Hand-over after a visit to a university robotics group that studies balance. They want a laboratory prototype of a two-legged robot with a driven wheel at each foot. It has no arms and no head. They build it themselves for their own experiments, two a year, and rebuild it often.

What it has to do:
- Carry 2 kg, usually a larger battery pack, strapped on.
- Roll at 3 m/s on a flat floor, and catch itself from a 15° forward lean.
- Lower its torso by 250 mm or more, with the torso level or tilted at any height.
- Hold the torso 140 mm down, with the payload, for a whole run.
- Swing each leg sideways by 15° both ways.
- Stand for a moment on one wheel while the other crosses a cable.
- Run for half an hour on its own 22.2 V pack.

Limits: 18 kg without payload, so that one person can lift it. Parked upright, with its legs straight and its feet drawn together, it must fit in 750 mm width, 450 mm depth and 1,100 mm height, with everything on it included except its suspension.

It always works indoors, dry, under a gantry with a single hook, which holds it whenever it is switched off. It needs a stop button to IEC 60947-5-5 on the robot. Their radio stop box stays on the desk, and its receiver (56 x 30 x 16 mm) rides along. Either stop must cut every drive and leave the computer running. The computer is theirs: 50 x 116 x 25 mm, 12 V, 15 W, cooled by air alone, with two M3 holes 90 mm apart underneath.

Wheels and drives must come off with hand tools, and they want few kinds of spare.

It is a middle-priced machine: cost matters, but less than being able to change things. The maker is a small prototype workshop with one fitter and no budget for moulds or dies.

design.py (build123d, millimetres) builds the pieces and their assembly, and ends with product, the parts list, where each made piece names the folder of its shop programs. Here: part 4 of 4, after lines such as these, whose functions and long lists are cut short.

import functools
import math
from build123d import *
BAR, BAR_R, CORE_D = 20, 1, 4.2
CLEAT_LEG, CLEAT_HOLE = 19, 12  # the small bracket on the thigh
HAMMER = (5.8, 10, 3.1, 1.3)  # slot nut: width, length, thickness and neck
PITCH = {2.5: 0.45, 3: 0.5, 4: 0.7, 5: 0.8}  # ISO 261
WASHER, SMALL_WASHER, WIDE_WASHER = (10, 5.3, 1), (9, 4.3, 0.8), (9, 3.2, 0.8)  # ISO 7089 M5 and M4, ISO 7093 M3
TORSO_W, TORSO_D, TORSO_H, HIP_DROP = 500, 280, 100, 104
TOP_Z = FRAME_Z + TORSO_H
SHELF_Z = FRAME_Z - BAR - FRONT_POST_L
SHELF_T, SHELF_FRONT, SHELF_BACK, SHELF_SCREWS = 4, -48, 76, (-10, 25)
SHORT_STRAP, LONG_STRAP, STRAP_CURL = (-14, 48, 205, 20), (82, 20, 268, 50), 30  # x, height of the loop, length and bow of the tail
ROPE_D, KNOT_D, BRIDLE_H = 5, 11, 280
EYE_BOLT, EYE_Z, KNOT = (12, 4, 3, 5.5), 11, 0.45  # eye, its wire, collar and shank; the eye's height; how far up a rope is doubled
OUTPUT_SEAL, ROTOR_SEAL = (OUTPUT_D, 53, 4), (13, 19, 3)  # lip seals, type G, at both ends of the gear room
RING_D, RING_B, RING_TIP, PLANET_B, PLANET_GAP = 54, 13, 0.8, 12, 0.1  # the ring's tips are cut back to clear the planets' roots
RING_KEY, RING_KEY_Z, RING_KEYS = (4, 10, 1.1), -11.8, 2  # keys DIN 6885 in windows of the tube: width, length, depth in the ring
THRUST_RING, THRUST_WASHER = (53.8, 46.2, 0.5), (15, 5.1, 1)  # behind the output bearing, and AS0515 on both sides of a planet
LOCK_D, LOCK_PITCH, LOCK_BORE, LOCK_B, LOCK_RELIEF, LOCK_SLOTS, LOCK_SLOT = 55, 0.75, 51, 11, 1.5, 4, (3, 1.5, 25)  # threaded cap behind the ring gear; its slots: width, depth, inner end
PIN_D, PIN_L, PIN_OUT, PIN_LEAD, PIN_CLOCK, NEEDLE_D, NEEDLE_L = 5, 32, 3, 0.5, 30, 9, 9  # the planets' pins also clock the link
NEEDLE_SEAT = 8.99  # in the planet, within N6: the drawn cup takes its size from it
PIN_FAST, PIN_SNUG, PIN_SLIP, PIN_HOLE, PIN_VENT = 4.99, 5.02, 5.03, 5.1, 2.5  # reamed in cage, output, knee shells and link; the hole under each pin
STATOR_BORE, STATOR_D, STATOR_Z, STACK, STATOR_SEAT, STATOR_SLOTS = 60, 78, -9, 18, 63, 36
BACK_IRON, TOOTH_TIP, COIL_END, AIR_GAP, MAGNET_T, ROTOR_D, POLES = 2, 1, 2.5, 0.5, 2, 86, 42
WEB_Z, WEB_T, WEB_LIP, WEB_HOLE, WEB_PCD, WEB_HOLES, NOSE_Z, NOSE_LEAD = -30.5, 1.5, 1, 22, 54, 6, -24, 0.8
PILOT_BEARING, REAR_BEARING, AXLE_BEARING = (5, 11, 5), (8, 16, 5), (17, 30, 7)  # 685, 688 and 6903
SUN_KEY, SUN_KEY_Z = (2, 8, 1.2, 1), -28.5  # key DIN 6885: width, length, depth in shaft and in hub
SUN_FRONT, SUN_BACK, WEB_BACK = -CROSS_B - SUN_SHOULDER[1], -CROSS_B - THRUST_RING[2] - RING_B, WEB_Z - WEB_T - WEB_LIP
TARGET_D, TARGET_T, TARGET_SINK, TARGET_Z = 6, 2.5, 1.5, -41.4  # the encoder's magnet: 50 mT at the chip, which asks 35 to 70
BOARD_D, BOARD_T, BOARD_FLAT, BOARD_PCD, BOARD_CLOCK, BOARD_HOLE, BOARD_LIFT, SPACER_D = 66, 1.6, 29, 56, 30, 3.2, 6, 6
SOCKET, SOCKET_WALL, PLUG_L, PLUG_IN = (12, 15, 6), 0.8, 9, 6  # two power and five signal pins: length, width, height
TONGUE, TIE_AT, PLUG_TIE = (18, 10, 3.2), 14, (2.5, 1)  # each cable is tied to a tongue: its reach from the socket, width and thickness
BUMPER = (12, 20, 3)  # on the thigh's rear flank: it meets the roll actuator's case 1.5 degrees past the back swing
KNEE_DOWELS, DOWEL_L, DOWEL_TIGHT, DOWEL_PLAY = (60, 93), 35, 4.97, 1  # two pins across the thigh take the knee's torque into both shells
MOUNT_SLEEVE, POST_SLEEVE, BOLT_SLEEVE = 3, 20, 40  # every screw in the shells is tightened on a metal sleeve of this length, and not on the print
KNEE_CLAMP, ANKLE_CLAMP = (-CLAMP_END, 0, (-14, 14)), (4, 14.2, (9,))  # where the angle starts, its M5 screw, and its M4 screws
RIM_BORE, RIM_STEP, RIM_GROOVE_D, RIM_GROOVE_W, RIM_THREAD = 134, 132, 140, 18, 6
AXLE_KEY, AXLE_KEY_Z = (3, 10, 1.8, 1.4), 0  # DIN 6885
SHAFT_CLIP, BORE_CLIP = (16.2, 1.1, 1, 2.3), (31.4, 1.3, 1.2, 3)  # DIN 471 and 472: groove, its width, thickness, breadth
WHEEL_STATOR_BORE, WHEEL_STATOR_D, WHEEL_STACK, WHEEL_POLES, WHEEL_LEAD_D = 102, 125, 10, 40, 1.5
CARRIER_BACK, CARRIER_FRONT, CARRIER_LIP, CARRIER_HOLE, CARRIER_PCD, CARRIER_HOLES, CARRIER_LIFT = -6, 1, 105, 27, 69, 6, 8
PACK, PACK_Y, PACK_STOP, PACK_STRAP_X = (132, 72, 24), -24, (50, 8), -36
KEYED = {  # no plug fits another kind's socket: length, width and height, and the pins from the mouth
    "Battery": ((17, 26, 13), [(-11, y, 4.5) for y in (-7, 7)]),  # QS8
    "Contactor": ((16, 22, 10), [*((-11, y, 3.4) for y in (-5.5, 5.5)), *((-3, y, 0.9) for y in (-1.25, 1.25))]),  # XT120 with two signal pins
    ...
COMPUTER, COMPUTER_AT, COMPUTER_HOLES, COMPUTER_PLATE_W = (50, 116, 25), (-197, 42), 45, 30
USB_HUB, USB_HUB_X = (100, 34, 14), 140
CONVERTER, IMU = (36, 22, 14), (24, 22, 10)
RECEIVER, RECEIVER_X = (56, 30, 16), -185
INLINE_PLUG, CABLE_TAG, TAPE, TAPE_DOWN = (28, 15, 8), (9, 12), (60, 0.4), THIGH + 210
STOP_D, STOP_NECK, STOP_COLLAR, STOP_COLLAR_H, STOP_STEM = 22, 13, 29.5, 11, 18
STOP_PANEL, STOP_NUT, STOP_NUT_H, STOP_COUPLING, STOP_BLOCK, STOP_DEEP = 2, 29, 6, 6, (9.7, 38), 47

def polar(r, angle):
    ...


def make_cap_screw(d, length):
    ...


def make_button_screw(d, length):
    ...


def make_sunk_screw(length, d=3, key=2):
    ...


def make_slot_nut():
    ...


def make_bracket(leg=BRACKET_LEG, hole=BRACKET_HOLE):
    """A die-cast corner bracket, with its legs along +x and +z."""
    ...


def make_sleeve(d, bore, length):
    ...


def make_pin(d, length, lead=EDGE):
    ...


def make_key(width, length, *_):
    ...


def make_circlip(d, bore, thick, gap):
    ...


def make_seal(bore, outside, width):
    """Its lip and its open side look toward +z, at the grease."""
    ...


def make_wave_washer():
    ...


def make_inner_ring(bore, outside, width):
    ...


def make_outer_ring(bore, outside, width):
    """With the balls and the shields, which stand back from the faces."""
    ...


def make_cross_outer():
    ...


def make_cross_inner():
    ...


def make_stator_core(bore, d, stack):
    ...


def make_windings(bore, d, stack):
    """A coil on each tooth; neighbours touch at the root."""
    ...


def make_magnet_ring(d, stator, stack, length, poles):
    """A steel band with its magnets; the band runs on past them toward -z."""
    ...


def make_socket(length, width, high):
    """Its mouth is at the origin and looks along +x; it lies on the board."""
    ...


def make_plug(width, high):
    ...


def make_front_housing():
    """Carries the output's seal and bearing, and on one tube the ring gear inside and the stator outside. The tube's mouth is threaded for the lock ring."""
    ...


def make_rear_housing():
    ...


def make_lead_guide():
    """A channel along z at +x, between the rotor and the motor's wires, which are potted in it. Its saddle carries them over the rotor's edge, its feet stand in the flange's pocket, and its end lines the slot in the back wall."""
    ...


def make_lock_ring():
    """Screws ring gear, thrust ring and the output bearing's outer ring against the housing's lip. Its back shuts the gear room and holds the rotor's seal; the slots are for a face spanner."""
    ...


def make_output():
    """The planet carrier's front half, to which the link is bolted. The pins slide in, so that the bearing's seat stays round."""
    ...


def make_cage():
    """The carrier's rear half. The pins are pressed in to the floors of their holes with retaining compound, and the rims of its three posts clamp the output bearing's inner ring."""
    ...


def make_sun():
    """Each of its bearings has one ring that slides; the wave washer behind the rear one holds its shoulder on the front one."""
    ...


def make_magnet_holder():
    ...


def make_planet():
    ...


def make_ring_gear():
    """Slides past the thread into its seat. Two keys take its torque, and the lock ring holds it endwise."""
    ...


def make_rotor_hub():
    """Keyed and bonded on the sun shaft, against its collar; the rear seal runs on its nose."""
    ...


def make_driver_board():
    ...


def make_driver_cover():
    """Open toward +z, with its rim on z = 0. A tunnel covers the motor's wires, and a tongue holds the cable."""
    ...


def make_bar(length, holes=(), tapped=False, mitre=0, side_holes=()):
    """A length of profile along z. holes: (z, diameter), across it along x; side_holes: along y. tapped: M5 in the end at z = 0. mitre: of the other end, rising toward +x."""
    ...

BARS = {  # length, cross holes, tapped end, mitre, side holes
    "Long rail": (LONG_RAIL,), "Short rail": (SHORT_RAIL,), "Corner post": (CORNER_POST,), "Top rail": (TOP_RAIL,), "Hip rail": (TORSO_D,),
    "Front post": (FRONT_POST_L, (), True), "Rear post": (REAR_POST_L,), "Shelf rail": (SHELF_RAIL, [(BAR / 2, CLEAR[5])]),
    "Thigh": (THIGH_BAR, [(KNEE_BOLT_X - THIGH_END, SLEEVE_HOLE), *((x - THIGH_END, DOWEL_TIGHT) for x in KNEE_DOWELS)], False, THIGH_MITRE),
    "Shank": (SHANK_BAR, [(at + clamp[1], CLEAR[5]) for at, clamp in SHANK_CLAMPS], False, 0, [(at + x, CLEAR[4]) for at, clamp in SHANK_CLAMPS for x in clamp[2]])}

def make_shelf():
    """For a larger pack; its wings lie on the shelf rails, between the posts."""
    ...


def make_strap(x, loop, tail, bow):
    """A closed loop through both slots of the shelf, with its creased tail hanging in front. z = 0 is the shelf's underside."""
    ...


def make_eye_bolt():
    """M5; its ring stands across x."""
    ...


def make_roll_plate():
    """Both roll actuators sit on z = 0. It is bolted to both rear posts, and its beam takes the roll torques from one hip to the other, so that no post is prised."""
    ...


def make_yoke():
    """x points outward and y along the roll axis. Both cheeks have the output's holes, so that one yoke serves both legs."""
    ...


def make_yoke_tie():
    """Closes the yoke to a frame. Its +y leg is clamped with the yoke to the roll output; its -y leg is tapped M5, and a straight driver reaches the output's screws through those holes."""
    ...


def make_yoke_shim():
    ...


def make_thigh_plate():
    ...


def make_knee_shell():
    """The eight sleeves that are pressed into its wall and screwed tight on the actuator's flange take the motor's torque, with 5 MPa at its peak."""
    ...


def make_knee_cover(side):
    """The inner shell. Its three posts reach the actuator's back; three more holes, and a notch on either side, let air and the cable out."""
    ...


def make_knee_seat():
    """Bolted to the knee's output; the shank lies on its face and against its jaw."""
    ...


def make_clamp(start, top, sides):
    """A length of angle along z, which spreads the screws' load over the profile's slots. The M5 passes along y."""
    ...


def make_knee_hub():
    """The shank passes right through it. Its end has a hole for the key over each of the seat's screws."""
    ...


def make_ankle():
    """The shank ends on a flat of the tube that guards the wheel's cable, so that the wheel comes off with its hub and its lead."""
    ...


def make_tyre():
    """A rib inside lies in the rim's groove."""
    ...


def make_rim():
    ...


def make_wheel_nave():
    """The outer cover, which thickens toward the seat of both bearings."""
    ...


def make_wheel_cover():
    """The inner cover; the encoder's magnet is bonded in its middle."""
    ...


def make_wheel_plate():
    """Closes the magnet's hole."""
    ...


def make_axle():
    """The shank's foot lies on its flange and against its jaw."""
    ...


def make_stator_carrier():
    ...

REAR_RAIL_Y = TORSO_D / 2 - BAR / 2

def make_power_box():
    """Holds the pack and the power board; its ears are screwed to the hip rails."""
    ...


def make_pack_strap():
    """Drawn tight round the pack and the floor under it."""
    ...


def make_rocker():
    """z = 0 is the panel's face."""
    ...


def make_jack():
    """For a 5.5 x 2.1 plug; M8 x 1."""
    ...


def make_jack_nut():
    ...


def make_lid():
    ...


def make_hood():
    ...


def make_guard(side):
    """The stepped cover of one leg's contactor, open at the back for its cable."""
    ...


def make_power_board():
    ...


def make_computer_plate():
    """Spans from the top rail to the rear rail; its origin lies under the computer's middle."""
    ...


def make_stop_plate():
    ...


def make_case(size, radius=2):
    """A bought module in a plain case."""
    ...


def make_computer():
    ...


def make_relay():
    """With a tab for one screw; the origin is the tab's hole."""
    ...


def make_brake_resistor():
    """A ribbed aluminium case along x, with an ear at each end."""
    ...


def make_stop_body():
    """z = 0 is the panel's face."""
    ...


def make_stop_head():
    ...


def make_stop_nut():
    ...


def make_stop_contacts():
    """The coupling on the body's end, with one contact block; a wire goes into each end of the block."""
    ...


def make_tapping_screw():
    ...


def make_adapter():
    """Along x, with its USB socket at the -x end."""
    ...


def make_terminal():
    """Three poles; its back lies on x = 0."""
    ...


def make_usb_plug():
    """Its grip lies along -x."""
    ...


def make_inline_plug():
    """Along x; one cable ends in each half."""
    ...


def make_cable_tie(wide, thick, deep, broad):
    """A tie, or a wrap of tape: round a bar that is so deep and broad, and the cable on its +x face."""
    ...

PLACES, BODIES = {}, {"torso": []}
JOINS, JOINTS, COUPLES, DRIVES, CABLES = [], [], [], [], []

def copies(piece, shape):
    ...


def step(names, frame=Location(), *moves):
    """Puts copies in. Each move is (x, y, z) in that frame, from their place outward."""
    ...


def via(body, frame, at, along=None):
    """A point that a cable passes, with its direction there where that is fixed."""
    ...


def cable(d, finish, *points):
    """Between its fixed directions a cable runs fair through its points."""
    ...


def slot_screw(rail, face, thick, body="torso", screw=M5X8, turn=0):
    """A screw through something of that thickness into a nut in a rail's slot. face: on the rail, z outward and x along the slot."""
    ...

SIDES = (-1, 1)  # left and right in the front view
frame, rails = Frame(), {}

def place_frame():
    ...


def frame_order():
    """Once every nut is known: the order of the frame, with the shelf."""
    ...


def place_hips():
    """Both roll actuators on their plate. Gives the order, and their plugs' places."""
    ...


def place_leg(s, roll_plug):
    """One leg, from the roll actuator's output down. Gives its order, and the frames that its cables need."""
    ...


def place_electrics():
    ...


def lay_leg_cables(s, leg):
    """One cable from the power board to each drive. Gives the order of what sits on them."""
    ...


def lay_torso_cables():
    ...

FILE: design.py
def hang():
    """The bridle: a rope from each upper corner, doubled back through its eye to a knot. Each eye stands in the plane of its rope."""
    eyes, top = [], Vector(0, 0, TOP_Z + BRIDLE_H)
    for sx in SIDES:
        for sy in SIDES:
            x, y = sx * (TORSO_W - BAR) / 2, sy * REAR_RAIL_Y
            turn = math.degrees(math.atan2(x, -y))
            eyes.append(slot_screw(rails["high", "long", sy], Pos(x, y, TOP_Z), 0, screw="Eye bolt", turn=turn))
            middle, aside = Vector(x, y, TOP_Z + EYE_Z), Vector(*polar((EYE_BOLT[1] + ROPE_D) / 2, turn))
            along = (top - middle).normalized()
            eye = middle + along * (EYE_BOLT[0] - ROPE_D) / 2
            knot = eye + (top - eye) * KNOT
            for d, *ends in ((ROPE_D, eye + aside, top), (ROPE_D, eye - aside, knot), (ROPE_D, eye - aside, eye + aside), (KNOT_D, knot - along * KNOT_D, knot + along * KNOT_D)):
                cable(d, "white fabric", *(via("torso", Pos(), end) for end in ends))
    return [step(eyes, Location(), (0, 0, 20))]


if __name__ == "__main__":
    place_frame()
    electrics = place_electrics()
    hips, roll_plugs = place_hips()
    (left_order, left_leg), (right_order, right_leg) = map(place_leg, SIDES, roll_plugs)
    harness = lay_leg_cables(-1, left_leg) + lay_leg_cables(1, right_leg) + lay_torso_cables() + hang()
    order = frame_order() + hips + left_order + right_order + electrics + harness

    assembly = Compound(children=[
        *copies("Long rail", make_bar(*BARS["Long rail"])),  # Long rail
        *copies("Short rail", make_bar(*BARS["Short rail"])),  # Short rail
        *copies("Corner post", make_bar(*BARS["Corner post"])),  # Corner post
        *copies("Top rail", make_bar(*BARS["Top rail"])),  # Top rail
        *copies("Hip rail", make_bar(*BARS["Hip rail"])),  # Hip rail
        *copies("Front post", make_bar(*BARS["Front post"])),  # Front post
        *copies("Rear post", make_bar(*BARS["Rear post"])),  # Rear post
        *copies("Shelf rail", make_bar(*BARS["Shelf rail"])),  # Shelf rail
        *copies("Corner bracket", make_bracket()),  # Corner bracket
        *copies("Shelf", make_shelf()),  # Shelf
        *copies("Short strap", make_strap(*SHORT_STRAP)),  # Short strap
        *copies("Long strap", make_strap(*LONG_STRAP)),  # Long strap
        *copies("Roll plate", make_roll_plate()),  # Roll plate

        *copies("Front housing", make_front_housing()),  # Front housing
        *copies("Rear housing", make_rear_housing()),  # Rear housing
        *copies("Output bearing outer ring", make_cross_outer()),  # Output bearing outer ring
        *copies("Output bearing inner ring", make_cross_inner()),  # Output bearing inner ring
        *copies("Ring gear", make_ring_gear()),  # Ring gear
        *copies("Ring key", make_key(*RING_KEY)),  # Ring key
        *copies("Thrust ring", make_sleeve(*THRUST_RING)),  # Thrust ring
        *copies("Lock ring", make_lock_ring()),  # Lock ring
        *copies("Output seal", make_seal(*OUTPUT_SEAL)),  # Output seal
        *copies("Rotor seal", make_seal(*ROTOR_SEAL)),  # Rotor seal
        *copies("Stator core", make_stator_core(STATOR_BORE, STATOR_D, STACK)),  # Stator core
        *copies("Stator windings", make_windings(STATOR_BORE, STATOR_D, STACK)),  # Stator windings
        *copies("Lead guide", make_lead_guide()),  # Lead guide
        *copies("Rotor ring", make_magnet_ring(ROTOR_D, STATOR_D, STACK, STATOR_Z - WEB_Z + WEB_T, POLES)),  # Rotor ring
        *copies("Rotor hub", make_rotor_hub()),  # Rotor hub
        *copies("Output", make_output()),  # Output
        *copies("Cage", make_cage()),  # Cage
        *copies("Planet pin", make_pin(PIN_D, PIN_L, PIN_LEAD)),  # Planet pin
        *copies("Planet", make_planet()),  # Planet
        *copies("Needle bearing", make_sleeve(NEEDLE_D, PIN_SLIP, NEEDLE_L)),  # Needle bearing
        *copies("Thrust washer", make_sleeve(*THRUST_WASHER)),  # Thrust washer
        *copies("Sun shaft", make_sun()),  # Sun shaft
        *copies("Sun key", make_key(*SUN_KEY)),  # Sun key
        *copies("Magnet holder", make_magnet_holder()),  # Magnet holder
        *copies("Encoder magnet", make_pin(TARGET_D, TARGET_T)),  # Encoder magnet
        *copies("Bearing 685 inner ring", make_inner_ring(*PILOT_BEARING)),  # Bearing 685 inner ring
        *copies("Bearing 685 outer ring", make_outer_ring(*PILOT_BEARING)),  # Bearing 685 outer ring
        *copies("Bearing 688 inner ring", make_inner_ring(*REAR_BEARING)),  # Bearing 688 inner ring
        *copies("Bearing 688 outer ring", make_outer_ring(*REAR_BEARING)),  # Bearing 688 outer ring
        *copies("Wave washer", make_wave_washer()),  # Wave washer
        *copies("Driver board", make_driver_board()),  # Driver board
        *copies("Drive socket", make_socket(*SOCKET)),  # Drive socket
        *copies("Drive plug", make_plug(*SOCKET[1:])),  # Drive plug
        *copies("Spacer 6", make_sleeve(SPACER_D, BOARD_HOLE, BOARD_LIFT)),  # Spacer 6
        *copies("Driver cover", make_driver_cover()),  # Driver cover

        *copies("Hip yoke", make_yoke()),  # Hip yoke
        *copies("Yoke tie", make_yoke_tie()),  # Yoke tie
        *copies("Yoke shim", make_yoke_shim()),  # Yoke shim
        *copies("Thigh plate", make_thigh_plate()),  # Thigh plate
        *copies("Thigh cleat", make_bracket(CLEAT_LEG, CLEAT_HOLE)),  # Thigh cleat
        *copies("Thigh", make_bar(*BARS["Thigh"])),  # Thigh
        *copies("Bumper", make_case(BUMPER)),  # Bumper
        *copies("Dowel pin", make_pin(PIN_D, DOWEL_L)),  # Dowel pin
        *copies("Knee shell", make_knee_shell()),  # Knee shell
        *copies("Knee cover", make_knee_cover(1)),  # Knee cover
        *copies("Left knee cover", make_knee_cover(-1)),  # Left knee cover
        *copies("Spacer 3", make_sleeve(SPACER_D, BOARD_HOLE, MOUNT_SLEEVE)),  # Spacer 3
        *copies("Spacer 20", make_sleeve(SPACER_D, BOARD_HOLE, POST_SLEEVE)),  # Spacer 20
        *copies("Threaded spacer 40", make_sleeve(SPACER_D, 4, BOLT_SLEEVE)),  # Threaded spacer 40
        *copies("Knee seat", make_knee_seat()),  # Knee seat
        *copies("Knee clamp", make_clamp(*KNEE_CLAMP)),  # Knee clamp
        *copies("Knee hub", make_knee_hub()),  # Knee hub
        *copies("Shank", make_bar(*BARS["Shank"])),  # Shank
        *copies("Ankle hub", make_ankle()),  # Ankle hub
        *copies("Ankle clamp", make_clamp(*ANKLE_CLAMP)),  # Ankle clamp

        *copies("Axle", make_axle()),  # Axle
        *copies("Axle key", make_key(*AXLE_KEY)),  # Axle key
        *copies("Wheel nave", make_wheel_nave()),  # Wheel nave
        *copies("Bearing 6903 inner ring", make_inner_ring(*AXLE_BEARING)),  # Bearing 6903 inner ring
        *copies("Bearing 6903 outer ring", make_outer_ring(*AXLE_BEARING)),  # Bearing 6903 outer ring
        *copies("Bore circlip", make_circlip(BORE_CLIP[0], BORE_CLIP[0] - 2 * BORE_CLIP[3], BORE_CLIP[2], 8)),  # Bore circlip
        *copies("Shaft circlip", make_circlip(SHAFT_CLIP[0] + 2 * SHAFT_CLIP[3], SHAFT_CLIP[0], SHAFT_CLIP[2], 3)),  # Shaft circlip
        *copies("Stator carrier", make_stator_carrier()),  # Stator carrier
        *copies("Wheel stator core", make_stator_core(WHEEL_STATOR_BORE, WHEEL_STATOR_D, WHEEL_STACK)),  # Wheel stator core
        *copies("Wheel stator windings", make_windings(WHEEL_STATOR_BORE, WHEEL_STATOR_D, WHEEL_STACK)),  # Wheel stator windings
        *copies("Wheel rotor ring", make_magnet_ring(RIM_BORE, WHEEL_STATOR_D, WHEEL_STACK, WHEEL_STACK + 1, WHEEL_POLES)),  # Wheel rotor ring
        *copies("Spacer 8", make_sleeve(SPACER_D, BOARD_HOLE, CARRIER_LIFT)),  # Spacer 8
        *copies("Rim", make_rim()),  # Rim
        *copies("Tyre", make_tyre()),  # Tyre
        *copies("Wheel cover", make_wheel_cover()),  # Wheel cover
        *copies("Wheel plate", make_wheel_plate()),  # Wheel plate

        *copies("Power box", make_power_box()),  # Power box
        *copies("Box lid", make_lid()),  # Box lid
        *copies("Hood", make_hood()),  # Hood
        *copies("Battery pack", make_case(PACK, 6)),  # Battery pack
        *copies("Pack strap", make_pack_strap()),  # Pack strap
        *copies("Main switch", make_rocker()),  # Main switch
        *copies("Charging jack", make_jack()),  # Charging jack
        *copies("Thin nut M8x1", make_jack_nut()),  # Thin nut M8x1
        *copies("Power board", make_power_board()),  # Power board
        *copies("Inertial sensor", make_case(IMU)),  # Inertial sensor
        *copies("Converter", make_case(CONVERTER)),  # Converter
        *copies("Contactor", make_relay()),  # Contactor
        *copies("Brake resistor", make_brake_resistor()),  # Brake resistor
        *copies("Left guard", make_guard(-1)),  # Left guard
        *copies("Right guard", make_guard(1)),  # Right guard
        *copies("Computer plate", make_computer_plate()),  # Computer plate
        *copies("Computer", make_computer()),  # Computer
        *copies("USB hub", make_case(USB_HUB, 4)),  # USB hub
        *copies("Stop plate", make_stop_plate()),  # Stop plate
        *copies("Stop receiver", make_case(RECEIVER, 3)),  # Stop receiver
        *copies("Stop button body", make_stop_body()),  # Stop button body
        *copies("Stop button head", make_stop_head()),  # Stop button head
        *copies("Stop button nut", make_stop_nut()),  # Stop button nut
        *copies("Stop button contacts", make_stop_contacts()),  # Stop button contacts
        *copies("Battery socket", make_socket(*KEYED["Battery"][0])),  # Battery socket
        *copies("Battery plug", make_plug(*KEYED["Battery"][0][1:])),  # Battery plug
        *copies("Contactor socket", make_socket(*KEYED["Contactor"][0])),  # Contactor socket
        *copies("Contactor plug", make_plug(*KEYED["Contactor"][0][1:])),  # Contactor plug
        *copies("Brake socket", make_socket(*KEYED["Brake"][0])),  # Brake socket
        *copies("Brake plug", make_plug(*KEYED["Brake"][0][1:])),  # Brake plug
        *copies("Stop socket", make_socket(*KEYED["Stop"][0])),  # Stop socket
        *copies("Stop plug", make_plug(*KEYED["Stop"][0][1:])),  # Stop plug
        *copies("CAN socket", make_socket(*KEYED["CAN"][0])),  # CAN socket
        *copies("CAN plug", make_plug(*KEYED["CAN"][0][1:])),  # CAN plug
        *copies("Converter socket", make_socket(*KEYED["Converter"][0])),  # Converter socket
        *copies("Converter plug", make_plug(*KEYED["Converter"][0][1:])),  # Converter plug
        *copies("Bus adapter", make_adapter()),  # Bus adapter
        *copies("Bus terminal", make_terminal()),  # Bus terminal
        *copies("USB plug", make_usb_plug()),  # USB plug
        *copies("Inline plug", make_inline_plug()),  # Inline plug
        *copies("Tape wrap", make_cable_tie(*TAPE, BAR, BAR)),  # Tape wrap
        *copies("Plug tie", make_cable_tie(*PLUG_TIE, TONGUE[2], TONGUE[1])),  # Plug tie
        *copies("Eye bolt", make_eye_bolt()),  # Eye bolt

        *copies("Slot nut", make_slot_nut()),  # Slot nut
        *copies("Wide washer M3", make_sleeve(*WIDE_WASHER)),  # Wide washer M3
        *copies("Washer M4", make_sleeve(*SMALL_WASHER)),  # Washer M4
        *copies("Washer M5", make_sleeve(*WASHER)),  # Washer M5
        *copies("Tapping screw", make_tapping_screw()),  # Tapping screw
        *copies("Countersunk screw M3x10", make_sunk_screw(10)),  # Countersunk screw M3x10
        *copies("Cap screw M2.5x8", make_cap_screw(2.5, 8)),  # Cap screw M2.5x8
        *copies("Cap screw M3x8", make_cap_screw(3, 8)),  # Cap screw M3x8
        *copies("Cap screw M3x25", make_cap_screw(3, 25)),  # Cap screw M3x25
        *copies("Cap screw M4x16", make_cap_screw(4, 16)),  # Cap screw M4x16
        *copies("Cap screw M4x30", make_cap_screw(4, 30)),  # Cap screw M4x30
        *copies("Cap screw M4x40", make_cap_screw(4, 40)),  # Cap screw M4x40
        *copies("Button screw M3x6", make_button_screw(3, 6)),  # Button screw M3x6
        *copies("Button screw M3x10", make_button_screw(3, 10)),  # Button screw M3x10
        *copies("Button screw M3x16", make_button_screw(3, 16)),  # Button screw M3x16
        *copies("Button screw M3x20", make_button_screw(3, 20)),  # Button screw M3x20
        *copies("Button screw M3x25", make_button_screw(3, 25)),  # Button screw M3x25
        *copies("Button screw M4x10", make_button_screw(4, 10)),  # Button screw M4x10
        *copies("Button screw M4x16", make_button_screw(4, 16)),  # Button screw M4x16
        *copies("Button screw M5x8", make_button_screw(5, 8)),  # Button screw M5x8
        *copies("Button screw M5x10", make_button_screw(5, 10)),  # Button screw M5x10
        *copies("Button screw M5x12", make_button_screw(5, 12)),  # Button screw M5x12
        *copies("Button screw M5x30", make_button_screw(5, 30)),  # Button screw M5x30
    ])

    def made(material, finish, *names, **more):
        return {name: {"folder": name.lower().replace(" ", "_"), "material": material, "finish": finish, **more} for name in names}

    def bought(what, material, finish, grams, **more):
        return {"bought": what, "material": material, "finish": finish, "grams": grams, **more}

    def thread(d, start, end, male=False):
        return {"male": male, "d": d, "pitch": {**PITCH, LOCK_D: LOCK_PITCH}.get(d, 1.5), "from": list(start), "to": list(end)}

    MOTOR = "frameless outer-rotor motor 86 x 18, bore 60, 24 V, 12.6 A, 1.6 N m rated in a shut case, 3.8 N m peak, with thermistor"
    WHEEL_MOTOR = "frameless outer-rotor motor 134 x 10, bore 102, 24 V, 10 A, 3 N m rated, 7 N m peak, 720 rpm, with thermistor"
    CROSS, STOP = "crossed roller bearing 40 x 51 x 5, ultra slim, 3.3 kN", "emergency stop button 22 mm, 40 mm head, twist release, 1 NC"
    BUS = "USB to CAN adapter, 1 Mbit/s, isolated, 5 V 0.5 W, with 120 ohm and screw terminal"
    PLUGS = {  # what each pair is, its colour, and the grams of a half
        "Drive": ("with 2 power and 5 signal pins, 15 A, 30 A peak", "black", 2), "Battery": ("QS8, 110 A, 250 A peak", "black", 13), "Contactor": ("XT120 with 2 signal pins, 60 A, 120 A peak", "yellow", 8),
        "Brake": ("XT30, 15 A, 30 A peak", "yellow", 1), "Stop": ("XH, 5 ways, 3 A", "white", 0.5), "CAN": ("XH, 3 ways, 3 A", "white", 0.3), "Converter": ("VH, 2 ways, 10 A", "white", 0.6)}
    # The lock rings, and every screw in a tapped hole, are set with a medium thread locker that spares plastics
    STANDARDS = {"Cap screw": "ISO4762", "Button screw": "ISO7380", "Countersunk screw": "ISO10642", "Thin nut": "ISO4035", "Washer": "ISO7089"}

    product = {
        "name": "Wheeled biped leg prototype",
        "yearly": 2,
        "pieces": {
            **made("aluminium 6063-T6", "#c6c7c6 anodised", *BARS),
            **made("aluminium 6063-T6", "aluminium", "Knee clamp", "Ankle clamp"),
            **made("aluminium 5052-H32", "aluminium", "Hip yoke", "Yoke tie", "Yoke shim", "Roll plate", "Stop plate", "Computer plate"),
            **made("aluminium 5052-H32", "#7d7f82 anodised", "Wheel plate"),
            **made("aluminium 5052-H32", "black anodised", "Wheel cover"),
            **made("aluminium 6061-T6", "aluminium", "Thigh plate", "Stator carrier", "Magnet holder"),
            **made("aluminium 6061-T6", "#8b8c8e anodised", "Front housing", threads=[thread(LOCK_D, (0, 0, STATOR_Z - STACK), (0, 0, SUN_BACK))]),
            **made("aluminium 6061-T6", "#8b8c8e anodised", "Rear housing"),
            **made("aluminium 7075-T6", "aluminium", "Lock ring", threads=[thread(LOCK_D, (0, 0, 0), (0, 0, -LOCK_B), True)]),
            **made("stainless steel 304", "stainless steel", "Thrust ring"),
            **made("aluminium 6061-T6", "black anodised", "Rim", "Wheel nave"),
            **made("aluminium 7075-T6", "aluminium", "Cage", "Knee seat", "Axle"),
            **made("aluminium 7075-T6", "#6f7072 anodised", "Output", "Rotor hub"),  # hard, for the seals that run on them
            **made("case-hardening steel 16MnCr5", "ground steel", "Sun shaft", "Planet"),
            **made("alloy steel 42CrMo4", "steel", "Ring gear"),
            **made("ASA", "white plastic", "Knee shell", "Knee cover", "Left knee cover", "Knee hub", "Ankle hub"),  # ASA wherever a print lies on a motor
            **made("PETG", "white plastic", "Power box", "Box lid", "Hood"),
            **made("PETG", "#00917c plastic", "Left guard", "Right guard"),
            **made("ASA", "black plastic", "Driver cover", "Lead guide"),
            **made("acetal (POM)", "white plastic", "Shelf"),
            **made("FR4", "green", "Driver board", "Power board"),
            "Corner bracket": bought("die-cast corner bracket 28 x 28 x 20 for profile 20", "aluminium A380", "aluminium", 10),
            "Thigh cleat": bought("die-cast corner bracket 19 x 19 x 20 for profile 20", "aluminium A380", "aluminium", 6),
            "Slot nut": bought("hammer nut for profile 20, slot 6, M5, steel", "mild steel", "zinc steel", 1, threads=[thread(5, (0, 0, HAMMER[3]), (0, 0, -HAMMER[2]))]),
            "Short strap": bought("hook-and-loop strap 18 x 500", "fabric", "black fabric", 6),
            "Long strap": bought("hook-and-loop strap 18 x 500", "fabric", "black fabric", 6),
            "Output bearing outer ring": bought(CROSS, "bearing steel", "ground steel", 13),
            "Output bearing inner ring": bought(CROSS, "bearing steel", "ground steel", 14),
            "Stator core": bought(MOTOR, "laminated silicon steel", "steel", 140),
            "Stator windings": bought(MOTOR, "copper", "copper", 82),
            "Rotor ring": bought(MOTOR, "steel ring with neodymium magnets", "nickel", 125),
            "Wheel stator core": bought(WHEEL_MOTOR, "laminated silicon steel", "steel", 150),
            "Wheel stator windings": bought(WHEEL_MOTOR, "copper", "copper", 135),
            "Wheel rotor ring": bought(WHEEL_MOTOR, "steel ring with neodymium magnets", "nickel", 118),
            "Planet pin": bought("hardened dowel pin 5 m6 x 32, steel, ISO 8734", "hardened steel", "ground steel", 4.9),
            "Dowel pin": bought("hardened dowel pin 5 m6 x 35, steel, ISO 8734", "hardened steel", "ground steel", 5.4),
            "Output seal": bought("rotary shaft seal 43 x 53 x 4, type G, nbr", "rubber NBR", "black rubber", 7),
            "Rotor seal": bought("rotary shaft seal 13 x 19 x 3, type G, nbr", "rubber NBR", "black rubber", 1.1),
            "Wave washer": bought("wave spring washer for bearing 625, 15.6 x 12.8 x 0.2, free height 1.5, 20 N at 0.9", "spring steel", "bright steel", 0.1, flexible=True),  # the 688 has the same outside
            "Thrust washer": bought("hardened thrust washer AS0515, 5 x 15 x 1", "bearing steel", "ground steel", 1.2),
            "Bumper": bought("self-adhesive rubber pad 20 x 12 x 3", "rubber", "black rubber", 0.9),
            "Needle bearing": bought("drawn cup needle bearing HK0509, 5 x 9 x 9", "bearing steel", "steel", 2),
            "Sun key": bought("parallel key DIN6885 A 2 x 2 x 8, steel C45", "steel C45", "steel", 0.24),
            "Ring key": bought("parallel key DIN6885 A 4 x 4 x 10, steel C45", "steel C45", "steel", 1.15),
            "Axle key": bought("parallel key DIN6885 A 3 x 3 x 10, steel C45", "steel C45", "steel", 0.7),
            "Bore circlip": bought("bore circlip DIN 472 30 x 1.2", "spring steel", "blackened steel", 2, flexible=True),
            "Shaft circlip": bought("shaft circlip DIN 471 17 x 1", "spring steel", "blackened steel", 0.8, flexible=True),
            "Encoder magnet": {"bought": "MAGNET 6x2.5"},  # magnetised across
            **{f"Bearing 685 {ring} ring": {"bought": "BEARING 685"} for ring in ("inner", "outer")},
            **{f"Bearing 6903 {ring} ring": bought("ball bearing 6903-2RS, clearance C3, 17 x 30 x 7", "bearing steel", "ground steel", grams) for ring, grams in (("inner", 6), ("outer", 12))},  # both rings are pressed
            **{f"Bearing 688 {ring} ring": bought("ball bearing 688-2Z, clearance C3, 8 x 16 x 5", "bearing steel", "ground steel", grams) for ring, grams in (("inner", 1.3), ("outer", 2.7))},
            "Spacer 6": bought("aluminium round spacer M3 x 6, plain, outside 6", "aluminium", "aluminium", 0.3),
            "Spacer 8": bought("aluminium round spacer M3 x 8, plain, outside 6", "aluminium", "aluminium", 0.4),
            "Spacer 3": bought("aluminium round spacer M3 x 3, plain, outside 6", "aluminium", "aluminium", 0.16),
            "Spacer 20": bought("aluminium round spacer M3 x 20, plain, outside 6", "aluminium", "aluminium", 1.1),
            "Threaded spacer 40": bought("aluminium round spacer M4 x 40, threaded, outside 6", "aluminium", "aluminium", 2, threads=[thread(4, (0, 0, 0), (0, 0, BOLT_SLEEVE))]),
            "Wide washer M3": bought("large or penny washer ISO7093 M3, 9 x 0.8, zinc steel", "mild steel", "zinc steel", 0.35),
            **{f"{kind} {half}": bought(f"keyed {on} {half} {what}", "PA6", f"{colour} plastic", grams) for kind, (what, colour, grams) in PLUGS.items() for on, half in (("board", "socket"), ("cable", "plug"))},
            "Tyre": bought("solid honeycomb tyre 184 x 50 for a 148 rim", "rubber", "#262628 rubber", 340),
            "Battery pack": bought("lithium-polymer pack 6S, 22.2 V 3 Ah, 105 A, 210 A peak, with protection board, thermistor, switch lead and charging lead", "cells in shrink sleeve", "blue plastic", 480),
            "Pack strap": bought("hook-and-loop strap 18 x 250", "fabric", "black fabric", 3),
            "Main switch": {"bought": "SWITCH rocker"},
            "Charging jack": {"bought": "JACK 5.5x2.1"},
            "Inertial sensor": bought("inertial sensor module, 6 axes, USB 5 V 0.2 W", "ABS", "red plastic", 8),
            "Converter": bought("DC-DC converter module 24 V to 12 V 3 A", "aluminium", "aluminium", 25),
            "Contactor": bought("power relay 24 V 70 A, 200 A peak, coil 2 W, with mounting tab", "PA6", "black plastic", 42),
            "Brake resistor": bought("brake resistor in an aluminium case, 1.5 ohm 50 W, 1250 J in a pulse, with thermal fuse 130 C and leads", "aluminium", "#c9a54a anodised", 35),
            "Stop receiver": bought("radio emergency-stop receiver 24 V 0.5 W, contact 2 A, opens on lost signal, closes only on the sender's start key", "ABS", "black plastic", 32),
            "Computer": bought("embedded computer 12 V 15 W, passively cooled", "aluminium", "#1c1e21 paint", 230, threads=[thread(3, (0, s * COMPUTER_HOLES, 0), (0, s * COMPUTER_HOLES, 7)) for s in SIDES]),
            "USB hub": bought("USB hub, 4 ports, 5 V 0.5 W", "ABS", "#2c3340 plastic", 35),
            "Stop button body": bought(STOP, "PA6", "black plastic", 14, threads=[thread(STOP_D, (0, 0, -STOP_NECK), (0, 0, -0.5), True)]),
            "Stop button head": bought(STOP, "PA6", "red plastic", 14),
            "Stop button nut": bought(STOP, "PA6", "grey plastic", 4, threads=[thread(STOP_D, (0, 0, -STOP_PANEL - STOP_NUT_H), (0, 0, -STOP_PANEL))]),
            "Stop button contacts": bought(STOP, "PA6", "grey plastic", 17),
            "Bus adapter": bought(BUS, "PC", "#6b3a1c plastic", 12),
            "Bus terminal": bought(BUS, "PA6", "#58a878 plastic", 4),
            "USB plug": bought("USB cable, 1.5 m, with moulded plug", "PVC", "black plastic", 6),
            "Inline plug": bought("inline plug and socket with 2 power and 5 signal pins, mated, 15 A, 30 A peak", "PA6", "#d0a030 plastic", 5),
            "Tape wrap": bought("adhesive PVC tape, translucent, wound round profile and cable", "PVC", "#b4b6b6 plastic", 2, flexible=True),
            "Plug tie": bought("cable tie 2.5 wide, nylon, drawn round cable and tongue", "PA6", "black plastic", 0.2, flexible=True),
            "Eye bolt": bought("eye bolt M5, short shank, 50 kg", "stainless steel 304", "stainless steel", 8, threads=[thread(5, (0, 0, 0), (0, 0, -EYE_BOLT[3]), True)]),
            "Tapping screw": {"bought": "TAPPING 2.9x9.5"},
            **{name: {"bought": f"{standard} {name.split()[-1]}", "finish": "stainless steel"} for name in PLACES for kind, standard in STANDARDS.items() if name.startswith(kind)},
        },
        "bodies": BODIES,
        "joins": JOINS,
        "joints": JOINTS,
        "couples": COUPLES,
        # With its payload each knee carries 64 N: 7 N m at 40 degrees of bend, the rated torque at 84, and 17.7 N m at 120.
        # A joint's winding loses 16 W at the rated torque, and a knee sheds 15.5 W at 90 C. So it holds 82 degrees without end, or 103 without payload; the deep squat (27 W) it bears for minutes.
        # That is for a robot of 13.5 kg. At 15.5 kg a knee carries 72 N and holds 71 degrees, short of the 77 that 140 mm down needs, so it then wants its spring.
        # A straight leg held out at 75 degrees asks 13.5 N m of the hip. The wheels' rated 65 N hold a lean of 20 degrees.
        # On both wheels the roll axes carry next to nothing; a step on one wheel asks 26 N m, for its moment only.
        "drives": DRIVES,
        "tolerances": {"Planet": {"features": [{"at": [0, 0, PLANET_B / 2], "d": NEEDLE_SEAT, "size": "js5"}]}},  # so that the needles keep their play on an m6 pin
        "balances": True,
        "carries": [{"on": ["Shelf-1"], "newtons": 20}],
        "tools": [{"on": "Shelf-1", "at": [0, 0, SHELF_Z + SHELF_T], "payload_kg": 2}],
        "rolls": {"along": [0, -1, 0], "wheels": [["left wheel", "Tyre-1"], ["right wheel", "Tyre-2"]]},
        # Pack, 22.2 V, 105 A and 210 A peak, 67 Wh, for half an hour at 133 W on average. Its protection board is switched by the rocker (1 mA), and charged through the jack (25.2 V, 2 A).
        # From it two leads of 10 mm2 and the QS8 feed the power board, which has four rails:
        #   each leg: 22.2 V, 48 A with all four motors at their rating and 102 A peak; 60 A fuse -> XT120 and leads of 6 mm2 -> contactor, 70 A -> four sockets, each behind 20 A.
        #     From each a cable of two 1.5 mm2 cores, two twisted pairs and the stop line runs to the driver of the roll, pitch, knee or wheel motor (12.6 A rated, 30 A peak; wheel 10 A, and set to take 12 A at most).
        #     Each driver reads its own encoder chip, feeds its motor's phases by the red, yellow and blue wires, and lowers the current when the thermistor in the winding
        #     (white wires) passes 90 C. There are no brakes and no fans. Above 28 V a chopper passes what the leg's motors feed back, up to 520 W, through its own 7 A slow fuse
        #     and an XT30 to a brake resistor with a thermal fuse, outside the box on the upper rear rail (red and black); the drivers bear 50 V.
        #   stop line: 22.2 V, 0.2 A, through the stop button (yellow wires) and then the receiver (red, brown and black). It charges each leg through 22 ohm, pulls both contactors in
        #     once the legs are full, and lets on every driver's gate supply. The button on the robot, the one on the desk or a lost signal so cuts all eight drives in two ways, and they
        #     stay cut until the start key on the desk is pressed. A leg that stays live, as behind a welded contact, lights the red lamp and bars that start.
        #   standby: 9 V, 0.2 A, through a diode to each leg. It keeps controllers and encoders counting through a stop.
        #     The joints are zeroed once after switching on, while the legs hang straight in the bridle.
        #   logic: 22.2 V, 3 A fuse -> converter -> 12 V, 1.3 A -> computer -> USB, 5 V: the hub with the inertial sensor, and the CAN adapter.
        # The bus is one line of 14 m at 1 Mbit/s: from the adapter (120 ohm) out and back through each drive's cable in turn, to 120 ohm on the power board.
        "cables": CABLES,
        "order": order,
        "show": [
            {"move": {"roll": 500}, "seconds": 1.2},
            {"move": {"left pitch": 50, "left knee": -100}, "seconds": 0.7},
            {"move": {"left pitch": 0, "left knee": 0, "right pitch": 50, "right knee": -100}, "seconds": 1},
            {"move": {"left pitch": 35, "left knee": -70, "right pitch": 35, "right knee": -70, "left roll": 25, "right roll": 25}, "seconds": 1},
            {"move": {"left pitch": 0, "left knee": 0, "right pitch": 0, "right knee": 0, "left roll": 0, "right roll": 0}, "seconds": 1},
            {"move": {"roll": 0}, "seconds": 1.2}],
        "spec": {"grams": 13500, "volts": 22.2},
    }
